We service fuel depots and chemical plants and build our own inspection and fire-fighting equipment. We need an explosion-proof, radio-controlled tracked chassis to carry it where people should not go.

1. Volume: 60 chassis a year.
2. It works in explosive gas of group IIB, temperature class T4, and must be fit for certification to the IEC 60079 series.
3. It carries 260 kg, bolted on top. The load's centre is up to 60 mm above the face that it is bolted to. We will build the load's feet to suit your fixing points. The load also needs 24 V at 1.5 A and a CAN connection.
4. Speed is 6 km/h on the level. It must also climb and descend 30 degrees, laden or empty, at a creep and for a few minutes at a time, and stand there safely without power.
5. The ground is concrete, gravel and hose-strewn yards. The running gear must take up a 20 mm step under any one part of a track. Laden, at least 80 mm must stay clear under the belly.
6. Bare, it must stay within 1,150 mm long, 920 mm wide and 550 mm high, and within 350 kg for our tail-lifts.
7. It stays outdoors in rain, spray and dust: IP54.
8. A bystander must be able to stop it by hand, and it must stop by itself when the radio link is lost.
9. A dead machine must be recoverable by towing.
10. It charges from our 48 V, 15 A chargers without being opened.
11. Our workshops must be able to change a track or a wheel without opening the electrical compartments.

The designer's answer:

**What the brief turns into**

1. **Load cases.** I size for 303 kg of chassis and 260 kg of load, 563 kg in all. On 30 degrees the weight pulls back with 563 × 9.81 × 0.5 = 2,760 N. At the belt's radius of 115.5 mm on the sprocket that is 160 N m a side to hold. Climbing needs about 187 N m with rolling losses, an estimate. The other ruling case is a gas explosion inside the case. I assume 8 bar, and so a water test at 12 bar.

**Keeping an explosion inside**

2. **A flameproof case.** A case kept under clean gas pressure could be thinner, but it needs a gas supply on board and a purge before each start. A flameproof one works as soon as it is switched on.

3. **Three chambers.** One lid over the whole hull would have 720 × 402 mm inside its seal, and 347 kN on it at 12 bar. Separate chambers for battery, wiring and drives cut the largest lid's load to 356 × 402 mm × 1.2 MPa = 172 kN. Its 38 M8 screws carry 4.5 kN each on average. Prying raises the worst to an estimated 24 kN, so they are of class 12.9.

4. **Thin plates on frames.** A flat, unribbed plate over the rear chamber's 400 × 448 mm would need about 14 mm. Frames, ribs and rails let the floor be 5 mm and the sides 6 mm, in S355. The rear wall is 8 mm, for five full threads at each M22 × 1.5 entry.

5. **Flame joints.** Each lid flange has 27 mm of joint outside the seal groove (25 mm at the front and rear edges of the middle lid), and 10.5 mm from the groove to a screw hole. Screw holes in the shell are blind, so none opens a path for flame.

**Getting torque out through the wall**

6. **Motors lengthwise.** In line with the sprocket, a motor with brake and encoder is 140 + 43 + 16 = 199 mm long. Half the hull's inside width is 224 mm, which leaves 25 mm for a reducer. I therefore lay each motor along the hull, on a 20:1 right-angle gearbox.

7. **Motor size.** A 2,000 W motor gives 6.4 N m × 20 × 0.92, or just over 117 N m rated, and 234 N m peak. At 3,000 rpm the belt runs 150 × 0.726 m a minute, or 6.5 km/h. A 30 degree climb lies between rated and peak torque, so it lasts minutes. A 10 N m spring brake holds 200 N m at the sprocket, over the 160 needed and under the gearbox's 240.

8. **Belt pull stays out of the gearbox.** The 30 mm shaft has two 6206 bearings in a housing bolted outside the wall, and a splined end in the gearbox. Peak pull with belt tension is 2.0 + 2 × 1.2 = 4.4 kN, acting 40 mm outside the outer bearing. With the bearings 48 mm apart, that one carries 4.4 × 88 / 48 = 8.1 kN, against about 11 kN static capacity. Between them a 28 mm long bore, 0.25 mm larger than the shaft's collar, is the flame path.

**A running gear that gives, on a hull that must not be pierced**

9. **Sprung wheels.** Wheels fixed to the frame are simpler, but a 20 mm step would lift the hull. Each side has two trailing arms, and a front rocker that carries the idler, the approach roller and the first ground wheel. The damper strokes allow 24 mm of rise at the front wheel, 39 at the middle one and 48 at the rear.

10. **Bolt-on side frames.** Pivots welded straight to the hull would save plates, but a bent one would mean repairing the flameproof case. Instead, two 6 mm truss plates a side hold all pivots and dampers, and are built on the bench. Three posts a side, faced and bored after the hull is welded, locate each frame. Their threads are blind.

11. **Belt tension.** The front and rear springs are preloaded beyond the laden weight, so the belt holds them in and should stay tight from empty to 260 kg. A jack screw pushes the carrier forward, and four screws clamp it.

12. **Wheels in pairs.** Every axle has a wheel on each side of the belt's guide lugs. With the outer wheels off, the belt slides away sideways with its sprocket.

**Heat, current and controls**

13. **Heat.** Aluminium saddles lead the motors' heat into the floor. The sealed hull sheds an estimated 300 W, a laden cruise on the level. Beyond that the drivers derate, and 90 °C cut-outs stop the machine.

14. **Supply.** A 48 V, 45 Ah lithium iron phosphate pack feeds a 125 A fuse, an isolator and a contactor. The main leads pass the bulkheads in flameproof glands. The charge socket is dead behind a diode, and driving is locked out while the plug is in.

15. **Stopping.** The stop button cuts the supply of contactor and brakes. It sits on the rear wall between two guards, which stand 20 mm past it and carry the towing eyes.

**Making 60 a year**

- Hull, arms, rockers and trusses: laser-cut plate, mostly MIG-welded. Sixty sets do not carry casting tools. The floor is also bent.
- Lid flanges, gearbox rails, drive rings and posts: machined after welding and stress relief, because welding moves them.
- Wheels and hub caps: turned from 6061-T6 bar. Pins, axles, sleeves and spacers: turned steel.
- Sprockets: laser-cut from 450 HB wear plate.
- Drive shafts: turned from 42CrMo4, with a hobbed spline.
- Bought: belts, dampers, motors, gearboxes, brakes, encoders, drivers, battery, bearings, seals, and flameproof buttons, sockets, glands and breathers.

**Assembly and service**

1. Weld the hull, stress-relieve, machine, water-test and coat it. Fit glands and breathers.
2. Lower each motor and gearbox onto its rails. Push the shaft cartridge in from outside, bolt it, then tighten the gearbox.
3. Build the side frames with their inner wheels, slide them into the posts and bolt them.
4. Slide on each belt with its sprocket, fit the outer wheels and set the tension.
5. Fit drivers, deck, rear controls and battery. Lay the seals and bolt the lids down crosswise.

**Check against the brief**

- IIB, T4: to be tested and certified. At 12 bar I estimate up to 320 MPa in plates and frames, but 450 MPa in a few notches, over the 355 MPa yield. Small spots there yield once and then hold, as 450 is under 2 × 355 = 710 MPa. The water test decides, and must leave no lasting bulge.
- 260 kg: met at the fixings. Eight M12 in the two high lids take 2,550 N, small beside the 164 × 402 mm × 1.2 MPa = 79 kN that the front lid alone has to bear in the water test. The load's centre belongs 152 mm behind the nose.
- 24 V and CAN: met, at the rear socket behind a 2 A fuse, against 1.5 A. The fuse's full 2 A, the contactor's coil and both brakes together make 4.4 of the converter's 6 A.
- 6 km/h: met by gearing, 6.5 km/h at rated motor speed. Rolling losses, about 187 − 160 = 27 N m a side, are far below the rated 117.
- 30 degrees: missed for a stop on the brakes, and the rest is to be tested. The short wheelbase leaves little margin: I estimate tipping at 33 degrees laden and 31 empty. Backing down laden, the brakes pull with 2 × 200 / 0.1155 = 3.5 kN against 563 × 9.81 × cos 30° = 4.8 kN on the ground, which acts like a slope of 36 degrees. The rear ground wheels must move back, and drives and tail with them, using the 119 mm of length left and a longer belt; how far has to be worked out for such a stop, laden and empty. Descents over 20 degrees must be taken in reverse. A tilt sensor on the control board, not in the model yet, is to enforce this: nose down past 20 degrees, the motors bring the machine to a stand and then drive it only backward, as the brakes could tip it forward. About 16 degrees are within the motors' continuous rating, but heat in the sealed hull cuts the time there too.
- Standing without power: brakes met, 200 N m against 160. Grip is to be tested.
- 20 mm step: missed. The front wheel can rise 24 mm, but the laden machine may sit up to 5 mm lower, which leaves 19. A longer front damper, with its upper eye moved back and 36 mm of bump stroke instead of 30, would give about 24 × 36 / 30 = 29 mm, or 24 laden. The present one has no room for that: its spring, 90 mm long as fitted, goes solid after 90 − 8.5 × 6.5 = 35 mm. But at 29 mm the rocker swings the idler so far up and back that the belt's path is about 20 mm shorter, and at the present 24 mm it is already about 16 mm shorter. How the belt stays tight and on its wheels has to be worked out for both, with the rocker's pivot and the idler's place. The preloaded springs may also ride hard.
- 80 mm clear: met, 100 mm as drawn and about 95 laden.
- Size: met as drawn, 1,031 × 824 × 496 mm over guards, hub screws and cleats. The longer tail has to end within the 1,150 mm.
- Mass: met on estimate as drawn. The pieces add up to 303 kg, 6% over my own budget of 286 kg and under the 350 allowed. The longer tail and belt still have to be added in.
- IP54: to be tested.
- Manual stop: missed from in front, and met only from behind, with one button, at the tail. The nose needs a second one, in series, in its own flameproof box on a bracket level with the track fronts, and flameproof glands for its cable. Where the box stands clear of tools on the nose, and how the cable passes the battery and both bulkheads, has to be worked out. In the nose wall itself, a hand would have to reach 194 mm in between the running tracks. Stop on radio loss: to be tested.
- Towing: not shown yet. Over short distances the brakes slip at 2 × 200 / 0.1155 = 3.5 kN, which heats each by 1.7 kJ a metre; how many metres they stand has to be worked out from their maker's limit. An empty machine's locked tracks skid before that. For longer distances the sprocket screws come out. Nothing brakes the machine then, so a rigid tow bar, still to be designed, comes with each one, and is pinned to both towing eyes first.
- Charging: met. The socket is rated 25 A and its fuse 20 A, against 15 A.
- Track and wheel changes: met, all from outside the case. Behind the nose an inner wheel has only 8 mm to the hull, so the whole side frame must come off for it.

**What comes next**

1. Work the longer wheelbase, the second button, the tilt sensor and the front wheel's longer stroke into the model below, which does not have them yet.
2. Release it only with wheelbase, second button and front stroke done, the towing distance on slipping brakes worked out, and the tilt limit tried on a slope.
3. Design the tow bar, and have it ready for the first delivery.

design.py (build123d, millimetres) builds the pieces and their assembly, and ends with product, the parts list, where each made piece names the folder of its shop programs. Its other words: bodies: what moves as one, the first standing still; joins: how the copies of a body hold; joints: a tree, each at 0 in the pose drawn; stops: copies that meet at the end of a range; loops: pins that close a linkage; couples: gears, screws, belts and cables; rolls: how it runs on the floor; springs: their two ends; cables: drawn only; order: each copy with the way it comes from, and how far; show: about six seconds of the product at work; along: threaded on before the wire is fixed; bends: pressed aside as the other moves; carries: the load of its use; yearly: how many are made in a year; spec: the ratings, loads, sizes and flows of such a product; drives: what moves each axis; tools: tool points with their payload. Part 1 of 4:

FILE: design.py
"""Explosion-proof tracked chassis. The nose points to -x and the left track is at -y."""

import math

from build123d import *


# ---------------------------------------------------------------- track and wheel stations (x, z)
TRACK_Y = 325  # from the middle of the hull to the middle of a track
TRACK_W, BELT_T, LINKS = 150, 12, 43
CLEAT_H, CLEAT_WAIST_H, CLEAT_END, CLEAT_SPAN, CLEAT_FOOT, CLEAT_TOP = 12, 9, 32, 144, 15, 11
LUG_H, LUG_FOOT, LUG_TOP, LUG_IN, LUG_OUT = 24, 26, 20, 30, 44
SLOT_L, SLOT_W = 30, 11
ROAD_D, IDLER_D, ROLLER_D = 135, 170, 95
HEIGHT = 496
ROAD_X, ROAD_PITCH = -278, 253
ROAD_Z = CLEAT_H + BELT_T + ROAD_D / 2
TOP_Z = HEIGHT - CLEAT_H - BELT_T - ROLLER_D / 2
ROAD = [(ROAD_X + k * ROAD_PITCH, ROAD_Z) for k in range(3)]
IDLER, APPROACH, SPROCKET = (-387, 344), (-360, 187), (380, 240)
TOP = [(-139, TOP_Z), (180, TOP_Z)]

# ---------------------------------------------------------------- wheels
WHEEL_IN = 46  # from the middle of the track to a wheel's inner face
WHEEL_W, RIM_T, WEB_FROM, WEB_TO, DISH_R = 28, 6.5, 8, 14, 2
HUB_D, HUB_L, LIP_D, LIP_T = 54, 36, 28, 2
IDLER_HOLES, IDLER_HOLE_D, IDLER_HOLE_R = 6, 26, 53
CAP_T, CAP_PCD, CAP_BORE, CAP_SKIN, CAP_TAP, CAP_DRILL = 3, 44, 28, 2.5, 10, 13
WHEEL_BEARING = (17, 35, 10, 22.8)  # 6003-2RS: bore, outside, width, inner ring
WHEEL_SEAT_D = 34.98  # N7
BEARING_SPACER = (22, 17.2, 11)  # outside, bore, length: the bearings stand 21 apart against the side push of a skid turn
BEARING_PITCH = WHEEL_BEARING[2] + BEARING_SPACER[2]
BEARINGS_END = LIP_T + BEARING_PITCH + WHEEL_BEARING[2]
AXLE_D, AXLE_HALF, AXLE_WAIST_D, AXLE_WAIST_L = 16.99, WHEEL_IN + HUB_L, 15.5, 8
AXLE_GROOVE_D, AXLE_GROOVE_W = 16.2, 1.1  # DIN 471 17 x 1
BOSS_D, BOSS_BORE, BOSS_HALF, BOSS_NOSE_D, BOSS_NOSE_L = 30, 17, WHEEL_IN + LIP_T, 22, 5

# ---------------------------------------------------------------- suspension: plates stand in pairs about the middle of the track
PLATE_T = 6
TRUSS_IN, BRACKET_IN, CHEEK_IN, CARRIER_IN = 37, 31, 29, 23
TRUSS_OUT, CHEEK_OUT = TRUSS_IN + PLATE_T, CHEEK_IN + PLATE_T
WELD_PLAY = 0.3
LOBE_R = 21
ARM_L, ARM_DROP = 166, (30, 37)
ARM_EYES = [(153, 43), (120, 26)]  # damper holes of the middle and of the rear arm
ARM_WEB = (83, -13, 84)  # middle and length
ARM_PIVOT = [(x - ARM_L * math.cos(math.radians(a)), z + ARM_L * math.sin(math.radians(a))) for (x, z), a in zip(ROAD[1:], ARM_DROP)]
ROCKER_PIVOT, ROCKER_EYE = (-198, 217), (-230, 334)
PIVOTS = [ROCKER_PIVOT, *ARM_PIVOT]
PIN_HOLE, PIN_D, PIN_TAP, PIN_DRILL = 16, 15.97, 12, 16  # H7/f7
TUBE_D, TUBE_BORE, TUBE_HALF = 28, 18, 35.8
BUSH_D, BUSH_L, BUSH_FLANGE_D, BUSH_T = 18.02, 17, 24, 1
KEEPER_L, KEEPER_T, KEEPER_R, KEEPER_TURN = 19, 4, (12, 8), (50, -15, -15)
CLAMPS, CLAMP_D, CLAMP_TRAVEL = [(-247, 242), (-283, 208)], 20, 18  # set once for the belt; 9 of slot are left for its stretch and wear
JACK, JACK_BAR_D, JACK_L, JACK_HEAD = (-250, 282), 22, 70, 6.4
JACK_FLAT, JACK_FLAT_W, JACK_TAP, JACK_DRILL = 3, 24, 13, 17
THRUST_T, THRUST_H, THRUST_DROP = 10, 50, 14
THRUST_X = JACK[0] - 48
SIGHT_HOLES = [(-216, 279), (-276, 260), (-278, 231), (-272, 189)]
SPACERS, SPACER_D = [(-168, 213), (-132, 283), (38, 226)], 14
BRACKET_SCREWS = [(-46, 333), (105, 330)]
POSTS = [(-148, 246), (25, 313), (180, 248)]
SLEEVE_D, SLEEVE_NECK_D, SLEEVE_BORE, SLEEVE_HOLE = 30, 24.96, 16, 25  # H7/e7 in both trusses and in the post
POST_D, POST_SPIGOT_D, POST_SOCKET, POST_TAP, POST_DRILL = 40, 30, 8, 16, 21
POST_PAD_D, POST_PAD_T = 76, 8
POST_CAP_D, POST_CAP_T, POST_CAP_BORE, POST_CAP_SINK = 32, 14, 10.5, 22.4
TRUSS_WINDOWS = [
    [(-73, 318), (-100, 302), (-120, 272), (-120, 238), (-129, 220), (-115, 200), (-83, 222)],
    [(-48, 304), (-57, 243), (-5, 243), (2, 304)],
    [(50, 312), (44, 293), (26, 286), (22, 243), (48, 243), (63, 312)],
    [(89, 313), (67, 228), (102, 207), (103, 313)],
    [(127, 313), (124, 203), (157, 232), (159, 268), (136, 313)],
    [(160, 312), (184, 276), (198, 276), (219, 312)],
]

# ---------------------------------------------------------------- coil-over dampers, front to rear: length, bump, droop, wire, coils
DAMPERS = [(150, 30, 14, 6.5, 8.5), (195, 40, 6, 6, 11.5), (195, 40, 14, 7.5, 11.5)]
# The front and rear springs are preloaded beyond the laden weight, so that the belt holds them in and they keep it tight:
# about 1200 N empty and 570 N with 260 kg, at one setting of the carrier and within 5 mm of one ride height.
SPRINGS = [(112, 53), (158, 25), (158, 70)]  # free length and N/mm
COIL_D, SEAT_D, SEAT_AT, EYE_D, EYE_W, EYE_BORE = 44, 46, 30, 20, 24, 12
DAMPER_TUBE_D, DAMPER_ROD_D, BUMPER_L, PISTON_L = 26, 10, 6, 6
EYE_SPACER_D, EYE_SPACER_BORE, EYE_SPIGOT_D, EYE_SPIGOT_L = 22, 8.4, 11.93, EYE_W / 2 + 0.15
MOVING_EYES = [ROCKER_EYE] + [
    (x + u * math.cos(math.radians(a)) + v * math.sin(math.radians(a)), z - u * math.sin(math.radians(a)) + v * math.cos(math.radians(a)))
    for (x, z), (u, v), a in zip(ARM_PIVOT, ARM_EYES, ARM_DROP)
]
FRONT_EYE_Z, UPPER_EYE_X = 343, (-15, 240)
FIXED_EYES = [(ROCKER_EYE[0] + math.sqrt(DAMPERS[0][0] ** 2 - (FRONT_EYE_Z - ROCKER_EYE[1]) ** 2), FRONT_EYE_Z)] + [
    (top, z + math.sqrt(size[0] ** 2 - (top - x) ** 2)) for top, (x, z), size in zip(UPPER_EYE_X, MOVING_EYES[1:], DAMPERS[1:])
]

# ---------------------------------------------------------------- hull: three flameproof chambers, framed inside for a test at 12 bar
HULL_HALF, SIDE_T, WALL_T, BULKHEAD_T = 230, 6, 5, 6
ENTRY_T = 8  # rear wall: five full threads for each entry
EDGE_BREAK = 0.5  # on the free edges of nose, tail, lids, trusses and roller brackets
INSIDE_HALF = HULL_HALF - SIDE_T
NOSE_X, BAY_FROM, BAY_TO, TAIL_X = -302, -80, 62, 476
BELLY_Z, TAIL_Z, STEP_X, BEND_R = 100, 160, 290, 8
FLOOR_Z, TAIL_FLOOR_Z = BELLY_Z + WALL_T, TAIL_Z + WALL_T
WALL_TOP = 410
BAY_TOP = 336
# The seal lies inside the whole flame joint: 27 of unbroken metal (25 at the bay), and 10.5 to a screw hole, IEC 60079-1
FLANGE_W, FLANGE_T, FLANGE_R = 34, 22, 10
GROOVE_IN, GROOVE_W, GROOVE_DEPTH, CORD_D = 29, 4, 2.3, 3
LID_T, BAY_LID_GAP, LID_EDGE, LID_ACROSS, LID_TAP, LID_DRILL = 8, 2, 12, 11, 14, 17.5
LID_R = 2
LID_STEP, LID_PLAY = 2, 1  # inside its machined rim a lid is that much thicker, and enters the flange
# each chamber: from x, to x, top of its walls, screws along a side
FRONT, BAY, REAR = (NOSE_X, BAY_FROM, WALL_TOP, 6), (BAY_FROM, BAY_TO, BAY_TOP, 4), (BAY_TO, TAIL_X, WALL_TOP, 10)
RIB_T, RIB_H, RIB_Y, SNIPE = 10, FLANGE_W - SIDE_T, (-110, 0, 110), 8  # ribs stay under the flanges; cut corners clear the seams
BATTERY_RAIL_H, BATTERY_GUIDE_Z, BAY_FRAME_Y, BAY_RAIL_H = 38, 250, 75, 30
SIDE_RIB_Z, MOTOR_FRAME_X, REAR_FRAME_X, MOTOR_RAIL_H = 240, 175, 279, 60
LID_RIB_Y, LID_RIB_H, LID_RIB_END = (-115, -40, 40, 115), 38, (40, 14)  # places, depth, and length and depth of the tapered ends
GUARD_L, GUARD_T, GUARD_Z, TOW_EYE, TOW_EYE_D = 60, 8, (165, 405), (30, 200), 25
TAIL_BAR_D, TAIL_BAR_AT = 16, (44, 310)  # behind the rear wall, and height
PAYLOAD_MOUNTS = {FRONT: (100, 320), BAY: None, REAR: (280, 320)}  # four blind M12 in each high lid, plugged flush
PAYLOAD_BOSS_D, PAYLOAD_SPIGOT_D, PAYLOAD_BOSS_L, PAYLOAD_TAP, PAYLOAD_DRILL = 32, 24, 27, 16, 21
PAYLOAD_X = -150
PORTS, PORT_PITCH, PORT_D = (173, 292), (40, 50), 20  # y and z of the four accessory mounts in the nose
PORT_BLOCK, PORT_TAP, PORT_DRILL = (76, 86, 25), 13, 18
NOSE_PAD, NOSE_PAD_T, NOSE_PAD_AT, NOSE_PAD_HOLE = (130, 44), 10, (163, 139), 53
GLAND_THREAD, PANEL_THREAD, ENTRY_PITCH = 20, 22, 1.5  # M20 x 1.5 and M22 x 1.5
ENTRY_BOSS_D, ENTRY_BOSS_L = 32, 14
PANEL_SEAL, WIDE_SEAL_D, PANEL_SEAL_SQUEEZED = (22, 28, 1.5), 48, 1.2
START_TRAVEL, STOP_TRAVEL, PLUNGER_JOINT = 3, 5, 25
OUTER_GLAND_Y, INNER_GLAND_Y, STUD_Y, PLUS_Z, MINUS_Z = 170, 22, 11, 255, 200
FRONT_GLANDS = [(-OUTER_GLAND_Y, PLUS_Z), (-OUTER_GLAND_Y, MINUS_Z), (OUTER_GLAND_Y, MINUS_Z)]
REAR_GLANDS = [(-STUD_Y, PLUS_Z), (-INNER_GLAND_Y, MINUS_Z), (INNER_GLAND_Y, MINUS_Z)]
BREATHERS = [(-240, y) for y in (-180, 180)]  # in the floor of the battery's chamber
PANEL_Z, START_Y, STOP_Y, AERIAL_Y, SERVICE_Y, CHARGE_Y, ISOLATOR_Z = 380, -160, 0, -68, 68, 160, 215
PANEL_HOLES = [(y, PANEL_Z) for y in (START_Y, STOP_Y, AERIAL_Y, SERVICE_Y, CHARGE_Y)] + [(0, ISOLATOR_Z)]

# ---------------------------------------------------------------- drive; lengths run outward from the drive ring's outer face
RING_D, RING_L, RING_Y, RING_TAP, RING_DRILL = 130, 24, 238, 14.5, 19
PILOT_D, PILOT_L, DRIVE_PCD = 80, 12, 100
HOUSING_FLANGE_T, HOUSING_D, HOUSING_L, HOUSING_HOLE = 12, 76, 67, 10.5
O_RING_BORE, O_RING_CORD, O_GROOVE_W, O_GROOVE_DEPTH = 115, 2.5, 3.4, 1.9  # face seal outside the bolts
O_RING_R = (O_RING_BORE + O_RING_CORD) / 2
DRIVE_BEARING, BALL_D = (30, 62, 16, 40), 9.5  # 6206
COLLAR_FROM, COLLAR_TO, COLLAR_D, FLAME_BORE, RELIEF_D, RELIEF_L = 7, 39, 35.75, 36, 54, 1.5
BEARING_FLOAT = 1  # the outer bearing locates the shaft, and the inner one floats in its seat
BORE_GROOVE_D, BORE_GROOVE_W = 65, 2.15  # DIN 472 62 x 2
JOURNAL_D, JOURNAL_FROM, JOURNAL_TO = 30.01, -13, 126  # k6
HUB_SEAT_D, STUB_FROM, THREAD_TO = 29.98, -78, 143
# Involute spline JIS D 2001, 28 x 26 x 1: 34 MPa on its flanks at peak torque, and its backlash takes up what the gearbox stands off the axis
SPLINE_MODULE, SPLINE_TEETH, SPLINE_ANGLE, SPLINE_SHIFT, SPLINE_BACKLASH = 1, 26, 20, 0.8, 0.15
SPLINE_D, SPLINE_L, SPLINE_NECK_D, SPLINE_NECK_L, SPLINE_HUB = 27.8, 30, 24, 16, (26, 28.3)
SPLINE_ROOT_D = SPLINE_MODULE * (SPLINE_TEETH + 2 * SPLINE_SHIFT - 2.5)  # hobbed to full depth
SHAFT_GROOVE_D, SHAFT_GROOVE_W = 28.6, 1.6  # DIN 471 30 x 1.5
KEY_W, KEY_H, KEY_L, KEY_AT, KEY_SINK, KEYWAY_RISE = 8, 7, 56, 96.5, 4, 3.3  # DIN 6885 A 8 x 7: 108 MPa at peak torque, beside the nut's clamp
SEAL_SLEEVE_D, SEAL_SLEEVE_BORE, SEAL_SLEEVE_L, SEAL_SLEEVE_EDGE, SEAL_W = 40, 30.02, 13, 0.8, 7
SEAL_SLEEVE_FROM = COLLAR_TO + DRIVE_BEARING[2]
SPROCKET_T, TEETH, BELT_R = 8, 13, 109.5
TOOTH_TIP, TOOTH_GAP = (118, 6), (126, 22)  # distance from the axis and radius of each arc
SPROCKET_AT = TRACK_Y - RING_Y
SPROCKET_HUB_D, SPROCKET_FLANGE_D, SPROCKET_FLANGE_T, SPROCKET_PCD = 48, 88, 10, 70
SPROCKET_HUB_FROM, SPROCKET_HUB_TO = SEAL_SLEEVE_FROM + SEAL_SLEEVE_L, JOURNAL_TO + 1
SPROCKET_WINDOW = [(58, 0, 12), (74, -11, 11), (74, 11, 11)]
SPROCKET_RIM = (204, 186, 8)
RATIO, GEARBOX_W, GEARBOX_L, GEARBOX_INPUT, GEARBOX_FEET, GEARBOX_BOLTS = 20, 115, 148, 78, 70, 90
GEARBOX_Y = 193  # its output face passes the rear flange on the way down
MOTOR_W, MOTOR_L, MOTOR_PCD, MOTOR_PILOT_D, MOTOR_FLANGE_T, MOTOR_FLATS = 130, 140, 145, 110, 12, 126
MOTOR_X, MOTOR_Y = SPROCKET[0] - GEARBOX_INPUT, GEARBOX_Y - GEARBOX_L + GEARBOX_W / 2
RAIL_W, RAIL_T, RAIL_Z = 22, 20, SPROCKET[1] - GEARBOX_W / 2  # two rails under each gearbox, and one under the isolator
RAIL_Y = [s * MOTOR_Y + k * GEARBOX_BOLTS / 2 for s in (-1, 1) for k in (-1, 1)] + [0]
SADDLE, SADDLE_X, SADDLE_RECESS, SADDLE_SINK, SADDLE_PAD_T = (90, 50, 70), 227, (30, 26), (14, 12), 2.5
CUT_OUT_H, CUT_OUT_L, CUT_OUT_THREAD = 45, 12, (8, 11)
PHASES, HALL_LEAD, PHASE_TOP = (86, 106, 126), 116, 75  # along the motor, and above its axis
BRAKE_D, BRAKE_L, BRAKE_PCD, BRAKE_LEAD = 105, 43, 90, 14  # spring brake of size 08
ENCODER_D, ENCODER_L, ENCODER_EARS, ENCODER_FLAT = 50, 16, 64, 6

# ---------------------------------------------------------------- electrics
BATTERY, BATTERY_X, BATTERY_PLAY = (146, 300, 245), (NOSE_X + BAY_FROM) / 2, 0.5
TRAY_T, TRAY_W, TRAY_H, TRAY_R, TRAY_FLARE, PAD_T, PAD_SQUEEZE = 2, 100, 22, 2, (22, 30), 6, 1.8  # flare: length and angle
TRAY_Z = FLOOR_Z + BATTERY_RAIL_H
BATTERY_Z = TRAY_Z + TRAY_T + PAD_T - PAD_SQUEEZE
BATTERY_TOP = BATTERY_Z + BATTERY[2]
POLE_X, POLE_Y, POLE_H = 45, 110, 20
TIE_Y, TIE_L, TIE_FOOT_D, TIE_FOOT_H, TIE_TAP, CLAMP_BAR_W = 180, 300, 20, 24, 14, 40
BAY_X = (BAY_FROM + BAY_TO) / 2
SHELF_Y, SHELF_Z, SHELF_W, FUSE, FUSE_EARS = -102, 240, 30, (34, 70, 30), 54
ISOLATOR, ISOLATOR_FOOT_T, ISOLATOR_STUD_H = (60, 60, 64), 6, 22  # across, high, along its spindle
SPINDLE_D, SPINDLE_SQUARE, HANDLE_AT, HANDLE_H, HANDLE_SQUARE = 12, (8, 8, 12), 7, 13, (8, 8, 10)
DRIVER, DRIVER_AT, DRIVER_HOLES, DRIVER_PAD_T, DRIVER_BASE_T = (150, 88, 45), (185, 354), (138, 70), 12, 5
DRIVER_FACE = INSIDE_HALF - DRIVER_PAD_T - DRIVER[2]
DECK, DECK_X, DECK_T, MOUNT_H = (165, 388), 357, 4, 20
DECK_Z = SPROCKET[1] + GEARBOX_W / 2 + MOUNT_H + DECK_T
MOUNTS = [(SPROCKET[0] + i * GEARBOX_FEET / 2, j * MOTOR_Y) for j in (-1, 1) for i in (-1, 1)]
# units on the deck: place, size, distance between their two screws along x and y
CONTACTOR = ((305, 36), (54, 54, 44), (0, 68))
BUS = ((300, -45), (24, 56, 17), (0, 68))
CONVERTER = ((355, -156), (110, 70, 32), (122, 0))
RADIO = ((355, 156), (80, 56, 24), (92, 0))
BRANCH_FUSES = ((308, 103), (34, 30, 24), (46, 0))
CHARGE_DIODE = ((380, 97), (28, 28, 20), (40, 0))
DECK_UNITS, EAR_T = [CONTACTOR, BUS, CONVERTER, RADIO, BRANCH_FUSES, CHARGE_DIODE], 3
BOARD, BOARD_X, BOARD_T, BOARD_HOLES, STANDOFF_H = (90, 130), 388, 1.6, (80, 120), 8
BOARD_Z = DECK_Z + STANDOFF_H
PLUG_H = 7
SOCKETS = {  # on the control board, from its middle
    "supply": (14, -55), "left brake": (-28, -55), "left driver": (-10, -55), "right brake": (-28, 55), "right driver": (-10, 55),
    "radio": (14, 55), "coil": (-35, 30), "battery": (-35, 11), "stop": (28, -30), "service": (24, 30), "pilot": (32, 44),
    "left cut-out": (-5, -31), "right cut-out": (-5, 31),
}

LOW = (Align.CENTER, Align.CENTER, Align.MIN)
HIGH = (Align.CENTER, Align.CENTER, Align.MAX)


# ================================================================ sketch helpers
def polar(centre, r, degrees):
    return centre[0] + r * math.cos(math.radians(degrees)), centre[1] + r * math.sin(math.radians(degrees))


def normals(circles):
    """Outward direction, in degrees, of the tangent from each circle to the next."""
    return [
        math.degrees(math.atan2(b[1] - a[1], b[0] - a[0]) - math.acos((a[2] - b[2]) / math.dist(a[:2], b[:2])))
        for a, b in zip(circles, circles[1:] + circles[:1])
    ]


def wrap(circles):
    """The face inside a band laid anticlockwise round circles (x, y, r); a negative r is an inside corner."""
    out = normals(circles)
    with BuildSketch() as face:
        with BuildLine():
            for k, (x, y, r) in enumerate(circles):
                sweep = (out[k] - out[k - 1]) % 360 - 360 * (r < 0)
                ThreePointArc(*[polar((x, y), r, out[k - 1] + f * sweep) for f in (0, 0.5, 1)])
                after = circles[(k + 1) % len(circles)]
                Line(polar((x, y), r, out[k]), polar(after, after[2], out[k]))
        make_face()
    return face.sketch


def section(*points):
    """Half section (radius, z) of a turned piece."""
    with BuildSketch(Plane.XZ) as half:
        with BuildLine():
            Polyline(*points, close=True)
        make_face()
    return half.sketch


def bored(outside, bore, start, end, edge=0.5):
    """Half section of a sleeve with broken edges."""
    a, b = bore / 2, outside / 2
    return section((a + edge, start), (b - edge, start), (b, start + edge), (b, end - edge), (b - edge, end), (a + edge, end), (a, end - edge), (a, start + edge))


def blind(tap, core, thread, depth, top=0, way=-1):
    """Half section of a blind tapped hole with its drill point."""
    point = depth + core / 2 / math.tan(math.radians(70))
    return section(*[(r, top + way * z) for r, z in [(0, 0), (tap / 2, 0), (tap / 2, thread), (core / 2, thread), (core / 2, depth), (0, point)]])


def tapped(*sizes):
    """That hole as a solid, below z = 0."""
    with BuildPart() as hole:
        revolve(blind(*sizes), Axis.Z)
    return hole.part


def lid_screws(chamber):
    """Screw places round a lid, from its middle."""
    start, end, _, count = chamber
    a, b = (end - start) / 2 - LID_EDGE, HULL_HALF - LID_EDGE
    return [
        (a * (2 * i / (count - 1) - 1), b * (2 * j / (LID_ACROSS - 1) - 1))
        for i in range(count) for j in range(LID_ACROSS) if i in (0, count - 1) or j in (0, LID_ACROSS - 1)
    ]


def ears(unit):
    (x, y), _, (dx, dy) = unit
    return [(x + k * dx / 2, y + k * dy / 2) for k in (-1, 1)]


def corners(width, height):
    return [(i * width / 2, j * height / 2) for i in (-1, 1) for j in (-1, 1)]


# ================================================================ hull
def make_side_wall():
    front, rear, rise = NOSE_X + WALL_T, TAIL_X - ENTRY_T, TAIL_Z - BELLY_Z
    with BuildPart() as wall:
        with BuildSketch() as plate:
            Polygon((front, BELLY_Z), (STEP_X, BELLY_Z), (STEP_X + rise, TAIL_Z), (rear, TAIL_Z), (rear, WALL_TOP), (BAY_TO, WALL_TOP),
                    (BAY_TO, BAY_TOP), (BAY_FROM, BAY_TOP), (BAY_FROM, WALL_TOP), (front, WALL_TOP), align=None)
            fillet(plate.vertices().sort_by_distance((STEP_X, BELLY_Z, 0))[0], BEND_R + WALL_T)
            fillet(plate.vertices().sort_by_distance((STEP_X + rise, TAIL_Z, 0))[0], BEND_R)
            with Locations(*POSTS):
                Circle((POST_SPIGOT_D + WELD_PLAY) / 2, mode=Mode.SUBTRACT)
            with Locations(SPROCKET):
                Circle((RING_D + WELD_PLAY) / 2, mode=Mode.SUBTRACT)
        extrude(amount=SIDE_T / 2, both=True)
    return wall.part


def make_floor():
    rise, mitre = TAIL_Z - BELLY_Z, WALL_T * math.tan(math.radians(22.5))
    under = [(NOSE_X + WALL_T, 0), (STEP_X, 0), (STEP_X + rise, rise), (TAIL_X - ENTRY_T, rise)]
    over = [(x - mitre * (k in (1, 2)), z + WALL_T) for k, (x, z) in enumerate(under)]
    with BuildPart() as floor:
        with BuildSketch(Plane.XZ) as profile:
            Polygon(*under, *over[::-1], align=None)
            for corner, r in ((under[1], BEND_R + WALL_T), (over[1], BEND_R), (under[2], BEND_R), (over[2], BEND_R + WALL_T)):
                fillet(profile.vertices().sort_by_distance((*corner, 0))[0], r)
        extrude(amount=INSIDE_HALF, both=True)
        with Locations(*BREATHERS):
            Hole((ENTRY_BOSS_D + WELD_PLAY) / 2)
    return floor.part


def cross_wall(half, bottom, thickness, holes, d):
    """A plate across the hull, drawn in the hull's y and z."""
    with BuildPart() as wall:
        with BuildSketch():
            with Locations((0, (bottom + WALL_TOP) / 2)):
                Rectangle(2 * half, WALL_TOP - bottom)
            with Locations(*holes):
                Circle(d / 2, mode=Mode.SUBTRACT)
        extrude(amount=thickness)
    return wall.part


PORT_HOLES = [(PORTS[0] + y, PORTS[1] + z) for y, z in corners(*PORT_PITCH)]


def front_wall_blank():
    return cross_wall(HULL_HALF, BELLY_Z, WALL_T, PORT_HOLES, PORT_D)


def rear_wall_blank():
    return cross_wall(HULL_HALF, TAIL_Z, ENTRY_T, PANEL_HOLES, PANEL_THREAD)


def make_front_wall():  # its top edge lies in the flange's seam, and stays square
    with BuildPart() as wall:
        add(front_wall_blank())
        chamfer(wall.faces().sort_by(Axis.Z)[0].edges().sort_by(Axis.Y)[:-1], EDGE_BREAK)
    return wall.part


def make_rear_wall():
    with BuildPart() as wall:
        add(rear_wall_blank())
        chamfer(wall.faces().sort_by(Axis.Z)[-1].outer_wire().edges().sort_by(Axis.Y)[:-1], EDGE_BREAK)
    return wall.part


def make_front_bulkhead():
    return cross_wall(INSIDE_HALF, FLOOR_Z, BULKHEAD_T, FRONT_GLANDS, ENTRY_BOSS_D + WELD_PLAY)


def make_rear_bulkhead():
    return cross_wall(INSIDE_HALF, FLOOR_Z, BULKHEAD_T, REAR_GLANDS, ENTRY_BOSS_D + WELD_PLAY)


def make_entry_boss():  # nine full threads for a gland or a breather
    with BuildPart() as boss:
        revolve(bored(ENTRY_BOSS_D, GLAND_THREAD, -ENTRY_BOSS_L, 0), Axis.Z)
    return boss.part


def u_frame(start, end, top, opening, radius, thickness):
    """A U that stands on the floor between two walls; opening: its inner edge, from the top at the end to the top at the start."""
    with BuildPart() as plate:
        with BuildSketch() as outline:
            Polygon((start, top), (start, FLOOR_Z), (end, FLOOR_Z), (end, top), *opening, align=None)
            chamfer(outline.vertices().group_by(Axis.Y)[0], SNIPE)
            fillet(outline.vertices().filter_by_position(Axis.Y, FLOOR_Z + 2 * SNIPE, min(z for _, z in opening)), radius)
        extrude(amount=thickness / 2, both=True)
    return plate.part


def make_battery_frame():  # ties nose, floor and bulkhead; its tapered legs lead the pack down
    mouth, seat = (BAY_FROM - NOSE_X) / 2 - FLANGE_W + BATTERY_PLAY, BATTERY[0] / 2 + BATTERY_PLAY
    leg = [(mouth, WALL_TOP), (seat, BATTERY_GUIDE_Z), (seat, TRAY_Z)]
    opening = [(BATTERY_X + x, z) for x, z in leg] + [(BATTERY_X - x, z) for x, z in leg[::-1]]
    return u_frame(NOSE_X + WALL_T, BAY_FROM - BULKHEAD_T, WALL_TOP, opening, 8, RIB_T)


def plain_frame(start, end, top, leg, rail, radius, thickness):
    return u_frame(start, end, top, [(end - leg, top), (end - leg, FLOOR_Z + rail), (start + leg, FLOOR_Z + rail), (start + leg, top)], radius, thickness)


def make_bay_frame():
    return plain_frame(BAY_FROM, BAY_TO, BAY_TOP, FLANGE_W, BAY_RAIL_H, 20, PLATE_T)


def make_motor_frame():  # across the rear floor, and up both sides to the drivers' pads
    return plain_frame(-INSIDE_HALF, INSIDE_HALF, DRIVER_AT[1] - DRIVER[1] / 2, RIB_H, MOTOR_RAIL_H, 60, RIB_T)


def make_rear_frame():  # the same at the foot of the floor's step, and up to the flange
    return plain_frame(-INSIDE_HALF, INSIDE_HALF, WALL_TOP, RIB_H, MOTOR_RAIL_H, 60, RIB_T)


def make_side_rib():
    with BuildPart() as bar:
        with BuildSketch() as outline:
            Rectangle(BAY_FROM - BULKHEAD_T - NOSE_X - WALL_T, RIB_H, align=(Align.CENTER, Align.MIN))
            chamfer(outline.vertices().group_by(Axis.Y)[0], SNIPE)
        extrude(amount=RIB_T / 2, both=True)
    return bar.part


def make_tail_guard():  # stiffens the rear wall, stands 20 past the stop button and has the towing eye
    with BuildPart() as guard:
        with BuildSketch() as outline:
            Polygon((0, GUARD_Z[0]), (GUARD_L, GUARD_Z[0]), (GUARD_L, GUARD_Z[1]), (0, GUARD_Z[1]), align=None)
            fillet(outline.vertices().group_by(Axis.X)[-1], 25)
            for d, place in ((TOW_EYE_D, TOW_EYE), (TAIL_BAR_D + WELD_PLAY, TAIL_BAR_AT)):
                with Locations(place):
                    Circle(d / 2, mode=Mode.SUBTRACT)
        extrude(amount=GUARD_T / 2, both=True)
    return guard.part


TAIL_BAR_HALF = RIB_Y[-1] + GUARD_T


def make_tail_bar():  # keeps poles and pipes off the controls
    with BuildPart() as bar:
        Cylinder(TAIL_BAR_D / 2, 2 * TAIL_BAR_HALF)
    return bar.part


def seal_line(chamber, offset=0):
    """Length, width and corner radius of a line beside the middle of the seal groove."""
    return chamber[1] - chamber[0] - 2 * (GROOVE_IN - offset), 2 * (HULL_HALF - GROOVE_IN + offset), FLANGE_R + FLANGE_W - GROOVE_IN + offset


def lid_flange(chamber):
    length = chamber[1] - chamber[0]
    with BuildPart() as flange:
        with BuildSketch():
            Rectangle(length, 2 * HULL_HALF)
            RectangleRounded(length - 2 * FLANGE_W, 2 * (HULL_HALF - FLANGE_W), FLANGE_R, mode=Mode.SUBTRACT)
        extrude(amount=-FLANGE_T)
        with BuildSketch():  # seal groove
            RectangleRounded(*seal_line(chamber, GROOVE_W / 2))
            RectangleRounded(*seal_line(chamber, -GROOVE_W / 2), mode=Mode.SUBTRACT)
        extrude(amount=-GROOVE_DEPTH, mode=Mode.SUBTRACT)
        with Locations(*lid_screws(chamber)):  # blind, so that no hole opens into the chamber
            add(tapped(8, 6.8, LID_TAP, LID_DRILL), mode=Mode.SUBTRACT)
    return flange.part


def make_front_flange():
    return lid_flange(FRONT)


def make_bay_flange():
    return lid_flange(BAY)


def make_rear_flange():
    return lid_flange(REAR)


def lid_middle(chamber):
    """Length, width and corner radius of what lies inside a lid's machined rim."""
    return chamber[1] - chamber[0] - 2 * (FLANGE_W + LID_PLAY), 2 * (HULL_HALF - FLANGE_W - LID_PLAY), FLANGE_R


def payload_mounts(chamber):
    return corners(*PAYLOAD_MOUNTS[chamber]) if PAYLOAD_MOUNTS[chamber] else []


def lid_outline(chamber):
    return chamber[1] - chamber[0] - 2 * BAY_LID_GAP * (chamber is BAY), 2 * HULL_HALF, LID_R


def lid_blank(chamber):
    with BuildPart() as plate:
        with BuildSketch(Plane.XY.offset(-LID_STEP)):
            RectangleRounded(*lid_outline(chamber))
            for place in payload_mounts(chamber):
                with Locations(place):
                    Circle((PAYLOAD_SPIGOT_D + WELD_PLAY) / 2, mode=Mode.SUBTRACT)
        extrude(amount=LID_STEP + LID_T)
    return plate.part


def lid(chamber):
    with BuildPart() as plate:
        add(lid_blank(chamber))
        chamfer(plate.faces().sort_by(Axis.Z)[-1].outer_wire().edges(), EDGE_BREAK)
        with BuildSketch():  # the flame joint, whose edge stays square so that it keeps its whole width
            Rectangle(*lid_outline(chamber)[:2])
            RectangleRounded(*lid_middle(chamber), mode=Mode.SUBTRACT)
        extrude(amount=-LID_STEP, mode=Mode.SUBTRACT)
        with Locations(*lid_screws(chamber)):
            Hole(9 / 2)
    return plate.part


def make_front_lid():
    return lid(FRONT)


def make_bay_lid():
    return lid(BAY)


def make_rear_lid():
    return lid(REAR)


def make_lid_rib():
    half, (taper, end) = lid_middle(REAR)[0] / 2, LID_RIB_END
    with BuildPart() as bar:
        with BuildSketch():
            Polygon((half, 0), (-half, 0), (-half, -end), (taper - half, -LID_RIB_H), (half - taper, -LID_RIB_H), (half, -end), align=None)
        extrude(amount=RIB_T / 2, both=True)
    return bar.part


PAYLOAD_BOSS_PROFILE = [
    (PAYLOAD_SPIGOT_D / 2 - 0.5, 0), (PAYLOAD_SPIGOT_D / 2, -0.5), (PAYLOAD_SPIGOT_D / 2, -LID_T - LID_STEP), (PAYLOAD_BOSS_D / 2, -LID_T - LID_STEP),
    (PAYLOAD_BOSS_D / 2, 1 - PAYLOAD_BOSS_L), (PAYLOAD_BOSS_D / 2 - 1, -PAYLOAD_BOSS_L),
]


def make_payload_boss():  # takes a foot of the payload, or an eye bolt to lift the chassis
    with BuildPart() as boss:
        revolve(section((0, 0), *PAYLOAD_BOSS_PROFILE, (0, -PAYLOAD_BOSS_L)), Axis.Z)
        revolve(blind(12, 10.2, PAYLOAD_TAP, PAYLOAD_DRILL), Axis.Z, mode=Mode.SUBTRACT)
    return boss.part


def make_lid_seal(chamber):
    with BuildSketch(Plane.XY.offset(CORD_D / 2 - GROOVE_DEPTH)) as line:
        RectangleRounded(*seal_line(chamber))
    with BuildPart() as seal:
        with BuildSketch(Plane.XZ):
            with Locations((seal_line(chamber)[0] / 2, CORD_D / 2 - GROOVE_DEPTH)):
                Circle(CORD_D / 2)
        sweep(path=line.sketch.wire())
    return seal.part


def make_port_block():  # closes the four openings in the nose, with a blind M10 behind each
    with BuildPart() as block:
        with BuildSketch():
            RectangleRounded(*PORT_BLOCK[:2], 8)
        extrude(amount=-PORT_BLOCK[2])
        with GridLocations(*PORT_PITCH, 2, 2):
            add(tapped(10, 8.5, PORT_TAP, PORT_DRILL), mode=Mode.SUBTRACT)
    return block.part


def make_nose_pad():  # seat of a towing bracket or a tool
    with BuildPart() as pad:
        with BuildSketch():
            RectangleRounded(*NOSE_PAD, 6)
            with Locations(*[(k * NOSE_PAD_HOLE, 0) for k in (-1, 1)]):
                Circle(10 / 2, mode=Mode.SUBTRACT)  # M10
        extrude(amount=-NOSE_PAD_T)
    return pad.part


def make_post_pad():
    with BuildPart() as pad:
        with BuildSketch():
            Circle(POST_PAD_D / 2)
            Circle((POST_SPIGOT_D + WELD_PLAY) / 2, mode=Mode.SUBTRACT)
        extrude(amount=POST_PAD_T)
    return pad.part


POST_SEAT = TRACK_Y - TRUSS_OUT - HULL_HALF - POST_PAD_T
POST_PROFILE = [(POST_SPIGOT_D / 2 - 1, -POST_PAD_T - SIDE_T), (POST_SPIGOT_D / 2, 1 - POST_PAD_T - SIDE_T), (POST_SPIGOT_D / 2, 0), (POST_D / 2, 0), (POST_D / 2, POST_SEAT)]


def make_post():  # its face and socket locate the side frame
    r, floor = SLEEVE_HOLE / 2, POST_SEAT - POST_SOCKET
    with BuildPart() as post:
        revolve(section((0, POST_PROFILE[0][1]), *POST_PROFILE, (r + 0.5, POST_SEAT), (r, POST_SEAT - 0.5), (r, floor), (0, floor)), Axis.Z)
        revolve(blind(10, 8.5, POST_TAP, POST_DRILL, floor), Axis.Z, mode=Mode.SUBTRACT)
    return post.part


def make_drive_ring():
    with BuildPart() as ring:
        revolve(bored(RING_D, PILOT_D, -RING_L, 0, 1), Axis.Z)
        with PolarLocations(DRIVE_PCD / 2, 4, 45):  # blind, so that no hole opens into the chamber
            add(tapped(10, 8.5, RING_TAP, RING_DRILL), mode=Mode.SUBTRACT)
    return ring.part


RAIL_FROM, RAIL_SEAT_TO, RAIL_TO, RAIL_H = -GEARBOX_W / 2, GEARBOX_W / 2 + 2, TAIL_X - ENTRY_T - SPROCKET[0], RAIL_Z - TAIL_FLOOR_Z


def make_gearbox_rail():
    with BuildPart() as rail:
        with BuildSketch(Plane.XY.offset(-RAIL_H)):
            with Locations((RAIL_FROM, 0)):
                Rectangle(RAIL_TO - RAIL_FROM, RAIL_W, align=(Align.MIN, Align.CENTER))
            with GridLocations(GEARBOX_BOLTS, 0, 2, 1):
                Circle(8 / 2, mode=Mode.SUBTRACT)  # M8
        extrude(amount=RAIL_T)
        with Locations((RAIL_FROM, 0)):  # the seat, milled across all five rails at its height under the drive rings
            Box(RAIL_SEAT_TO - RAIL_FROM, RAIL_W, RAIL_T, align=(Align.MIN, Align.CENTER, Align.MIN), mode=Mode.SUBTRACT)
    return rail.part


def make_motor_saddle():  # leads a motor's heat into the floor; it is bedded in heat paste and screwed to a tie foot
    with BuildPart() as saddle:
        Box(*SADDLE, align=LOW)
        Cylinder(SADDLE_RECESS[0] / 2, SADDLE_RECESS[1], align=LOW, mode=Mode.SUBTRACT)
        with Locations((0, 0, SADDLE[2])):
            CounterBoreHole(9 / 2, SADDLE_SINK[0] / 2, SADDLE_SINK[1])
        with Locations(Location((0, SADDLE[1] / 2, CUT_OUT_H), (-90, 0, 0))):
            add(tapped(4, 3.3, *CUT_OUT_THREAD), mode=Mode.SUBTRACT)
    return saddle.part


def make_driver_pad():
    with BuildPart() as pad:
        with BuildSketch():
            RectangleRounded(DRIVER[0] + 10, DRIVER[1], 5)
            with GridLocations(*DRIVER_HOLES, 2, 2):
                Circle(5 / 2, mode=Mode.SUBTRACT)  # M5
        extrude(amount=-DRIVER_PAD_T)
    return pad.part


def make_fuse_shelf():
    with BuildPart() as shelf:
        with BuildSketch():
            Rectangle(BAY_TO - BAY_FROM, SHELF_W)
            with GridLocations(FUSE_EARS, 0, 2, 1):
                Circle(4 / 2, mode=Mode.SUBTRACT)  # M4
        extrude(amount=-PLATE_T)
    return shelf.part


TRAY_HALF = BATTERY[1] / 2 + BATTERY_PLAY


def make_battery_tray():  # its two flared tabs lead the pack in from 11 to either side
    knee = (TRAY_HALF, TRAY_H)
    tip = polar(knee, TRAY_FLARE[0], 90 - TRAY_FLARE[1])
    inside = [(TRAY_HALF, TRAY_T), knee, tip]
    outside = [(TRAY_HALF + TRAY_T, 0), (TRAY_HALF + TRAY_T, TRAY_H - TRAY_T * math.tan(math.radians(TRAY_FLARE[1] / 2))), polar(tip, TRAY_T, -TRAY_FLARE[1])]
    with BuildPart() as tray:
        with BuildSketch(Plane.YZ) as profile:
            Polygon((0, 0), *outside, *inside[::-1], (0, TRAY_T), align=None)
            for corner, r in ((inside[0], TRAY_R), (outside[0], TRAY_R + TRAY_T), (inside[1], TRAY_R + TRAY_T), (outside[1], TRAY_R)):
                fillet(profile.vertices().sort_by_distance((*corner, 0))[0], r)
            mirror(about=Plane.YZ)
        extrude(amount=TRAY_W / 2, both=True)
    return tray.part


def make_battery_pad():  # closed-cell EPDM foam
    with BuildPart() as pad:
        with BuildSketch():
            RectangleRounded(CLAMP_BAR_W, BATTERY[1] - 10, 3)
        extrude(amount=PAD_T)
    return pad.part


def make_battery_bar():
    with BuildPart() as bar:
        with BuildSketch():
            RectangleRounded(CLAMP_BAR_W, 2 * TIE_Y + 26, 8)
            with GridLocations(0, 2 * TIE_Y, 1, 2):
                Circle(9 / 2, mode=Mode.SUBTRACT)
        extrude(amount=PLATE_T)
    return bar.part


def make_tie_foot():
    with BuildPart() as foot:
        Cylinder(TIE_FOOT_D / 2, TIE_FOOT_H, align=LOW)
        chamfer(foot.edges().filter_by(GeomType.CIRCLE), 0.5)
        Hole(8 / 2)  # M8
    return foot.part


DECK_HOLES = {
    6.6: [(x - DECK_X, y) for x, y in MOUNTS],
    4: [(x - DECK_X, y) for unit in DECK_UNITS for x, y in ears(unit)],  # M4
    3: [(BOARD_X - DECK_X + x, y) for x, y in corners(*BOARD_HOLES)],  # M3
}


def make_deck():
    with BuildPart() as deck:
        with BuildSketch():
            RectangleRounded(*DECK, 10)
            for d, places in DECK_HOLES.items():
                with Locations(*places):
                    Circle(d / 2, mode=Mode.SUBTRACT)
        extrude(amount=-DECK_T)
    return deck.part


def make_control_board():
    with BuildPart() as board:
        with BuildSketch():
            Rectangle(*BOARD)
            with GridLocations(*BOARD_HOLES, 2, 2):
                Circle(3.2 / 2, mode=Mode.SUBTRACT)
        extrude(amount=BOARD_T)
    return board.part


# ================================================================ side frame
KEEPER_SCREWS = [polar(p, KEEPER_L, a) for p, a in zip(PIVOTS, KEEPER_TURN)]


def truss_blank():
    front_eye, middle_eye, rear_eye = FIXED_EYES
    outline = [
        (*ROCKER_PIVOT, 17), (-207, 190, 8), (*ARM_PIVOT[0], 20), (-148, 166, 15), (-32, 188, -25), (12, 170, -43), (*ARM_PIVOT[1], 21), (114, 184, 16),
        (191, 229, 16), (*rear_eye, 19), (212, 365, -20), (14, 364, -20), (*middle_eye, 18), (-45, 377, -30), (*front_eye, 17),
    ]
    with BuildPart() as truss:
        with BuildSketch():
            add(wrap(outline))
            with BuildSketch(mode=Mode.SUBTRACT) as windows:
                for window in TRUSS_WINDOWS:
                    Polygon(*window, align=None)
                fillet(windows.vertices(), 3)
            for d, places in ((PIN_HOLE, PIVOTS), (6, KEEPER_SCREWS), (SLEEVE_HOLE, POSTS), (8.4, FIXED_EYES), (6.6, SPACERS + BRACKET_SCREWS)):
                with Locations(*places):
                    Circle(d / 2, mode=Mode.SUBTRACT)
        extrude(amount=PLATE_T / 2, both=True)
    return truss.part


def broken_edges(blank):
    """A plate with its outline and windows chamfered on both faces."""
    with BuildPart() as plate:
        add(blank)
        outline_and_windows = [wire for face in plate.faces().filter_by(Axis.Z) for wire in face.wires() if len(wire.edges()) > 1]
        chamfer([edge for wire in outline_and_windows for edge in wire.edges()], EDGE_BREAK)
    return plate.part


def make_truss():
    return broken_edges(truss_blank())


def roller_bracket_blank():
    front_leg, rear_leg = BRACKET_SCREWS
    outline = [
        (*TOP[0], LOBE_R), (-85, 348, -17), (*front_leg, 13), (-19, 347, -14), (-6, 347, -14), (18, 343, 6), (82, 328, -9), (*rear_leg, 12),
        (*TOP[1], LOBE_R), (62, 510, -100), (-45, 510, -100),
    ]
    with BuildPart() as bracket:
        with BuildSketch():
            add(wrap(outline))
            with Locations(*TOP):
                Circle((BOSS_D + WELD_PLAY) / 2, mode=Mode.SUBTRACT)
            with Locations(*BRACKET_SCREWS):
                Circle(6 / 2, mode=Mode.SUBTRACT)  # M6
        extrude(amount=PLATE_T / 2, both=True)
    return bracket.part


def make_roller_bracket():
    return broken_edges(roller_bracket_blank())


SLEEVE_ENDS = (1 - TRUSS_OUT - POST_SOCKET, TRUSS_OUT - 0.5)  # the inner neck runs on through its truss into the post


def sleeve_neck(end):
    way = math.copysign(1, end)
    return [(SLEEVE_D / 2, way * TRUSS_IN), (SLEEVE_NECK_D / 2, way * TRUSS_IN), (SLEEVE_NECK_D / 2, end - way), (SLEEVE_NECK_D / 2 - 0.6, end)]


def make_post_sleeve():
    inner, outer = SLEEVE_ENDS
    with BuildPart() as sleeve:
        revolve(section(*sleeve_neck(outer), (SLEEVE_BORE / 2, outer), (SLEEVE_BORE / 2, inner), *sleeve_neck(inner)[::-1]), Axis.Z)
    return sleeve.part


def make_post_cap():
    with BuildPart() as cap:
        Cylinder(POST_CAP_D / 2, POST_CAP_T, align=HIGH)
        chamfer(cap.edges().filter_by(GeomType.CIRCLE), 1)
        CounterSinkHole(POST_CAP_BORE / 2, POST_CAP_SINK / 2, counter_sink_angle=90)  # ISO 10642 M10
    return cap.part


def make_truss_spacer():
    with BuildPart() as spacer:
        Cylinder(SPACER_D / 2, 2 * TRUSS_IN)
        chamfer(spacer.edges().filter_by(GeomType.CIRCLE), 0.5)
        for end in (-1, 1):
            revolve(blind(6, 5, PIN_TAP, PIN_DRILL, end * TRUSS_IN, -end), Axis.Z, mode=Mode.SUBTRACT)
    return spacer.part


def make_pivot_pin():
    with BuildPart() as pin:
        Cylinder(PIN_D / 2, 2 * TRUSS_OUT)
        chamfer(pin.edges().filter_by(GeomType.CIRCLE), 1)
        revolve(blind(6, 5, PIN_TAP, PIN_DRILL, TRUSS_OUT), Axis.Z, mode=Mode.SUBTRACT)
    return pin.part


def make_pin_keeper():
    with BuildPart() as keeper:
        with BuildSketch():
            add(wrap([(0, 0, KEEPER_R[0]), (KEEPER_L, 0, KEEPER_R[1])]))
            with Locations((0, 0), (KEEPER_L, 0)):
                Circle(6.6 / 2, mode=Mode.SUBTRACT)
        extrude(amount=KEEPER_T / 2, both=True)
    return keeper.part


def make_pivot_tube():
    with BuildPart() as tube:
        revolve(bored(TUBE_D, TUBE_BORE, -TUBE_HALF, TUBE_HALF), Axis.Z)
    return tube.part


def make_arm_cheek():
    with BuildPart() as cheek:
        with BuildSketch():
            add(wrap([(0, 0, LOBE_R), (ARM_L, 0, LOBE_R), (*ARM_EYES[0], 12)]))
            for d, places in ((TUBE_D + WELD_PLAY, [(0, 0)]), (BOSS_D + WELD_PLAY, [(ARM_L, 0)]), (8.4, ARM_EYES)):
                with Locations(*places):
                    Circle(d / 2, mode=Mode.SUBTRACT)
        extrude(amount=PLATE_T / 2, both=True)
    return cheek.part


def make_arm_web():
    with BuildPart() as web:
        Box(ARM_WEB[2], 2 * CHEEK_IN, PLATE_T)
    return web.part


def make_rocker_plate():
    outline = [(*ROCKER_EYE, 13), (-262, 262, 25), (-280, 216, 27), (-290, 188, 12), (-238, 190, 12), (*ROCKER_PIVOT, 20), (-198, 254, 9), (-180, 301, -28)]
    with BuildPart() as rocker:
        with BuildSketch():
            add(wrap(outline))
            with Locations(*CLAMPS):
                SlotCenterToCenter(CLAMP_TRAVEL, 10.5, mode=Mode.SUBTRACT)
            for d, places in ((TUBE_D + WELD_PLAY, [ROCKER_PIVOT]), (8.4, [ROCKER_EYE, JACK]), (6, SIGHT_HOLES)):
                with Locations(*places):
                    Circle(d / 2, mode=Mode.SUBTRACT)
        extrude(amount=PLATE_T / 2, both=True)
    return rocker.part


def make_carrier_plate():
    outline = [
        (*IDLER, LOBE_R), (-455, 250, -75), (*APPROACH, LOBE_R), (*ROAD[0], LOBE_R), (-281, 150, 16), (-262, 184, -12), (*CLAMPS[0], 17), (-308, 251, 22),
    ]
    with BuildPart() as carrier:
        with BuildSketch():
            add(wrap(outline))
            for d, places in ((BOSS_D, [IDLER, APPROACH, ROAD[0]]), (CLAMP_D, CLAMPS)):
                with Locations(*places):
                    Circle((d + WELD_PLAY) / 2, mode=Mode.SUBTRACT)
        extrude(amount=PLATE_T / 2, both=True)
    return carrier.part


def make_clamp_bar():
    with BuildPart() as bar:
        revolve(bored(CLAMP_D, 10, -CHEEK_IN, CHEEK_IN), Axis.Z)  # M10 right through
    return bar.part


def make_thrust_block():
    with BuildPart() as block:
        Box(THRUST_H, 2 * CARRIER_IN, THRUST_T)
    return block.part

def make_jack_bar():
    with BuildPart() as bar:
        Cylinder(JACK_BAR_D / 2, 2 * CHEEK_IN)
        chamfer(bar.edges().filter_by(GeomType.CIRCLE), 0.5)
        for end in (-1, 1):
            revolve(blind(8, 6.8, JACK_TAP, JACK_DRILL, end * CHEEK_IN, -end), Axis.Z, mode=Mode.SUBTRACT)
        Cylinder(10 / 2, 2 * JACK_BAR_D, rotation=(0, 90, 0), mode=Mode.SUBTRACT)  # M10
        with Locations((JACK_BAR_D - JACK_FLAT, 0, 0)):  # seat of the lock nut; it faces the nose, where a spanner comes down on it
            Box(JACK_BAR_D, JACK_BAR_D, JACK_FLAT_W, mode=Mode.SUBTRACT)
    return bar.part


BOSS_PROFILE = [(BOSS_D / 2, BOSS_HALF - BOSS_NOSE_L - 1), (BOSS_D / 2 - 1, BOSS_HALF - BOSS_NOSE_L), (BOSS_NOSE_D / 2, BOSS_HALF - BOSS_NOSE_L), (BOSS_NOSE_D / 2, BOSS_HALF)]


def make_axle_boss():
    half = [*BOSS_PROFILE, (BOSS_BORE / 2 + 0.5, BOSS_HALF), (BOSS_BORE / 2, BOSS_HALF - 0.5)]
    with BuildPart() as boss:
        revolve(section(*half, *[(r, -z) for r, z in half[::-1]]), Axis.Z)
        Cylinder(6 / 2, BOSS_D, rotation=(0, 90, 0), align=LOW, mode=Mode.SUBTRACT)  # M6 for the set screw
    return boss.part


AXLE_GROOVE_AT = WHEEL_IN + BEARINGS_END


def make_axle():
    with BuildPart() as axle:
        Cylinder(AXLE_D / 2, 2 * AXLE_HALF)
        chamfer(axle.edges().filter_by(GeomType.CIRCLE), 0.6)
        for d, middle, width in ((AXLE_WAIST_D, 0, AXLE_WAIST_L), *[(AXLE_GROOVE_D, k * (AXLE_GROOVE_AT + AXLE_GROOVE_W / 2), AXLE_GROOVE_W) for k in (-1, 1)]):
            with BuildSketch(Plane.XZ):
                with Locations((d / 2, middle)):
                    Rectangle(2, width, align=(Align.MIN, Align.CENTER))
            revolve(axis=Axis.Z, mode=Mode.SUBTRACT)
    return axle.part


EYE_SPIGOT = [(EYE_SPIGOT_D / 2 - 0.3, 0), (EYE_SPIGOT_D / 2, 0.3), (EYE_SPIGOT_D / 2, EYE_SPIGOT_L), (EYE_SPACER_D / 2, EYE_SPIGOT_L)]


def eye_spacer(inside):
    """Two of these meet in a damper's eye, so that the bolt clamps them and the eye turns on their spigots."""
    r, bore = EYE_SPACER_D / 2, EYE_SPACER_BORE / 2
    with BuildPart() as spacer:
        revolve(section((bore, 0), *EYE_SPIGOT, (r, inside - 0.3), (r - 0.3, inside), (bore + 0.3, inside), (bore, inside - 0.3)), Axis.Z)
    return spacer.part


def make_long_spacer():
    return eye_spacer(TRUSS_IN)


def make_short_spacer():
    return eye_spacer(CHEEK_IN)


# ================================================================ wheels
def wheel(d, holes=0):
    r, hub, seat = d / 2, HUB_D / 2, WHEEL_SEAT_D / 2
    with BuildPart() as disc:
        revolve(section((LIP_D / 2, 0), (r - 1, 0), (r, 1), (r, WHEEL_W - 1), (r - 1, WHEEL_W), (hub, WHEEL_W), (hub, HUB_L),
                        (seat + 0.5, HUB_L), (seat, HUB_L - 0.5), (seat, LIP_T), (LIP_D / 2, LIP_T)), Axis.Z)
        with BuildSketch(Plane.XZ):  # the dish on each side of the web
            for floor, side in ((WEB_TO, Align.MIN), (WEB_FROM, Align.MAX)):
                with Locations((hub, floor)):
                    RectangleRounded(r - RIM_T - hub, HUB_L, DISH_R, align=(Align.MIN, side))
        revolve(axis=Axis.Z, mode=Mode.SUBTRACT)
        with Locations((0, 0, HUB_L)):
            with PolarLocations(CAP_PCD / 2, 6, 30):
                add(tapped(4, 3.3, CAP_TAP, CAP_DRILL), mode=Mode.SUBTRACT)
        if holes:
            with PolarLocations(IDLER_HOLE_R, holes):
                Hole(IDLER_HOLE_D / 2)
    return disc.part


def make_road_wheel():
    return wheel(ROAD_D)


def make_idler():
    return wheel(IDLER_D, IDLER_HOLES)


def make_roller():
    return wheel(ROLLER_D)


def make_bearing_spacer():
    with BuildPart() as spacer:
        revolve(bored(*BEARING_SPACER[:2], 0, BEARING_SPACER[2], 0.3), Axis.Z)
    return spacer.part


CAP_FLOOR = CAP_T - CAP_SKIN
CAP_SPIGOT_D, CAP_SPIGOT_L = WHEEL_BEARING[1] - 0.15, HUB_L - BEARINGS_END


def make_hub_cap():  # its spigot and the wheel's lip locate the two bearings
    r, spigot = HUB_D / 2, CAP_SPIGOT_D / 2
    with BuildPart() as cap:
        revolve(section((0, CAP_T), (0, CAP_FLOOR), (CAP_BORE / 2, CAP_FLOOR), (CAP_BORE / 2, -CAP_SPIGOT_L), (spigot - 0.5, -CAP_SPIGOT_L), (spigot, 0.5 - CAP_SPIGOT_L),
                        (spigot, 0), (r, 0), (r, CAP_T - 0.5), (r - 0.5, CAP_T)), Axis.Z)
        with PolarLocations(CAP_PCD / 2, 6, 30):
            Hole(4.5 / 2)
    return cap.part


# ================================================================ drive
HOUSING_OUTSIDE = [
    (PILOT_D / 2 - 1, -PILOT_L), (PILOT_D / 2 - 0.02, 1.5 - PILOT_L), (PILOT_D / 2 - 0.02, 0), (RING_D / 2, 0), (RING_D / 2, HOUSING_FLANGE_T - 1),
    (RING_D / 2 - 1, HOUSING_FLANGE_T), (HOUSING_D / 2, HOUSING_FLANGE_T), (HOUSING_D / 2, HOUSING_L - 1), (HOUSING_D / 2 - 1, HOUSING_L),
]


def housing_seat(mouth, shoulder, way):
    """One bearing seat, from its mouth to the flame path; the relief clears the inner ring."""
    r = DRIVE_BEARING[1] / 2
    return [(r + 0.8, mouth), (r, mouth + way * 0.8), (r, shoulder), (RELIEF_D / 2, shoulder), (RELIEF_D / 2, shoulder + way * RELIEF_L), (FLAME_BORE / 2, shoulder + way * RELIEF_L)]


def make_drive_housing():
    with BuildPart() as housing:
        revolve(section(*HOUSING_OUTSIDE, *housing_seat(HOUSING_L, COLLAR_TO, -1), *housing_seat(-PILOT_L, COLLAR_FROM + BEARING_FLOAT, 1)[::-1]), Axis.Z)
        with Locations((0, 0, SEAL_SLEEVE_FROM)):  # circlip groove
            Cylinder(BORE_GROOVE_D / 2, BORE_GROOVE_W, align=LOW, mode=Mode.SUBTRACT)
        with BuildSketch():  # O-ring groove
            Circle(O_RING_R + O_GROOVE_W / 2)
            Circle(O_RING_R - O_GROOVE_W / 2, mode=Mode.SUBTRACT)
        extrude(amount=O_GROOVE_DEPTH, mode=Mode.SUBTRACT)
        with PolarLocations(DRIVE_PCD / 2, 4, 45):
            Hole(HOUSING_HOLE / 2)
    return housing.part


SHAFT_GROOVE_AT = COLLAR_FROM - DRIVE_BEARING[2]
THREAD_RELIEF = (17.6, 3)
SHAFT_PROFILE = [
    (SPLINE_D / 2 - 1, STUB_FROM), (SPLINE_D / 2, STUB_FROM + 1), (SPLINE_D / 2, JOURNAL_FROM), (JOURNAL_D / 2 - 0.4, JOURNAL_FROM), (JOURNAL_D / 2, JOURNAL_FROM + 0.4),
    (JOURNAL_D / 2, COLLAR_FROM), (COLLAR_D / 2, COLLAR_FROM), (COLLAR_D / 2, COLLAR_TO), (JOURNAL_D / 2, COLLAR_TO), (JOURNAL_D / 2, SEAL_SLEEVE_FROM),
    (HUB_SEAT_D / 2, SEAL_SLEEVE_FROM + 1), (HUB_SEAT_D / 2, JOURNAL_TO - 1), (HUB_SEAT_D / 2 - 1, JOURNAL_TO), (10, JOURNAL_TO), (10, THREAD_TO - 1.2), (8.8, THREAD_TO),
]
KEY_FLOOR, SPLINE_TO = HUB_SEAT_D / 2 - KEY_SINK, STUB_FROM + SPLINE_L
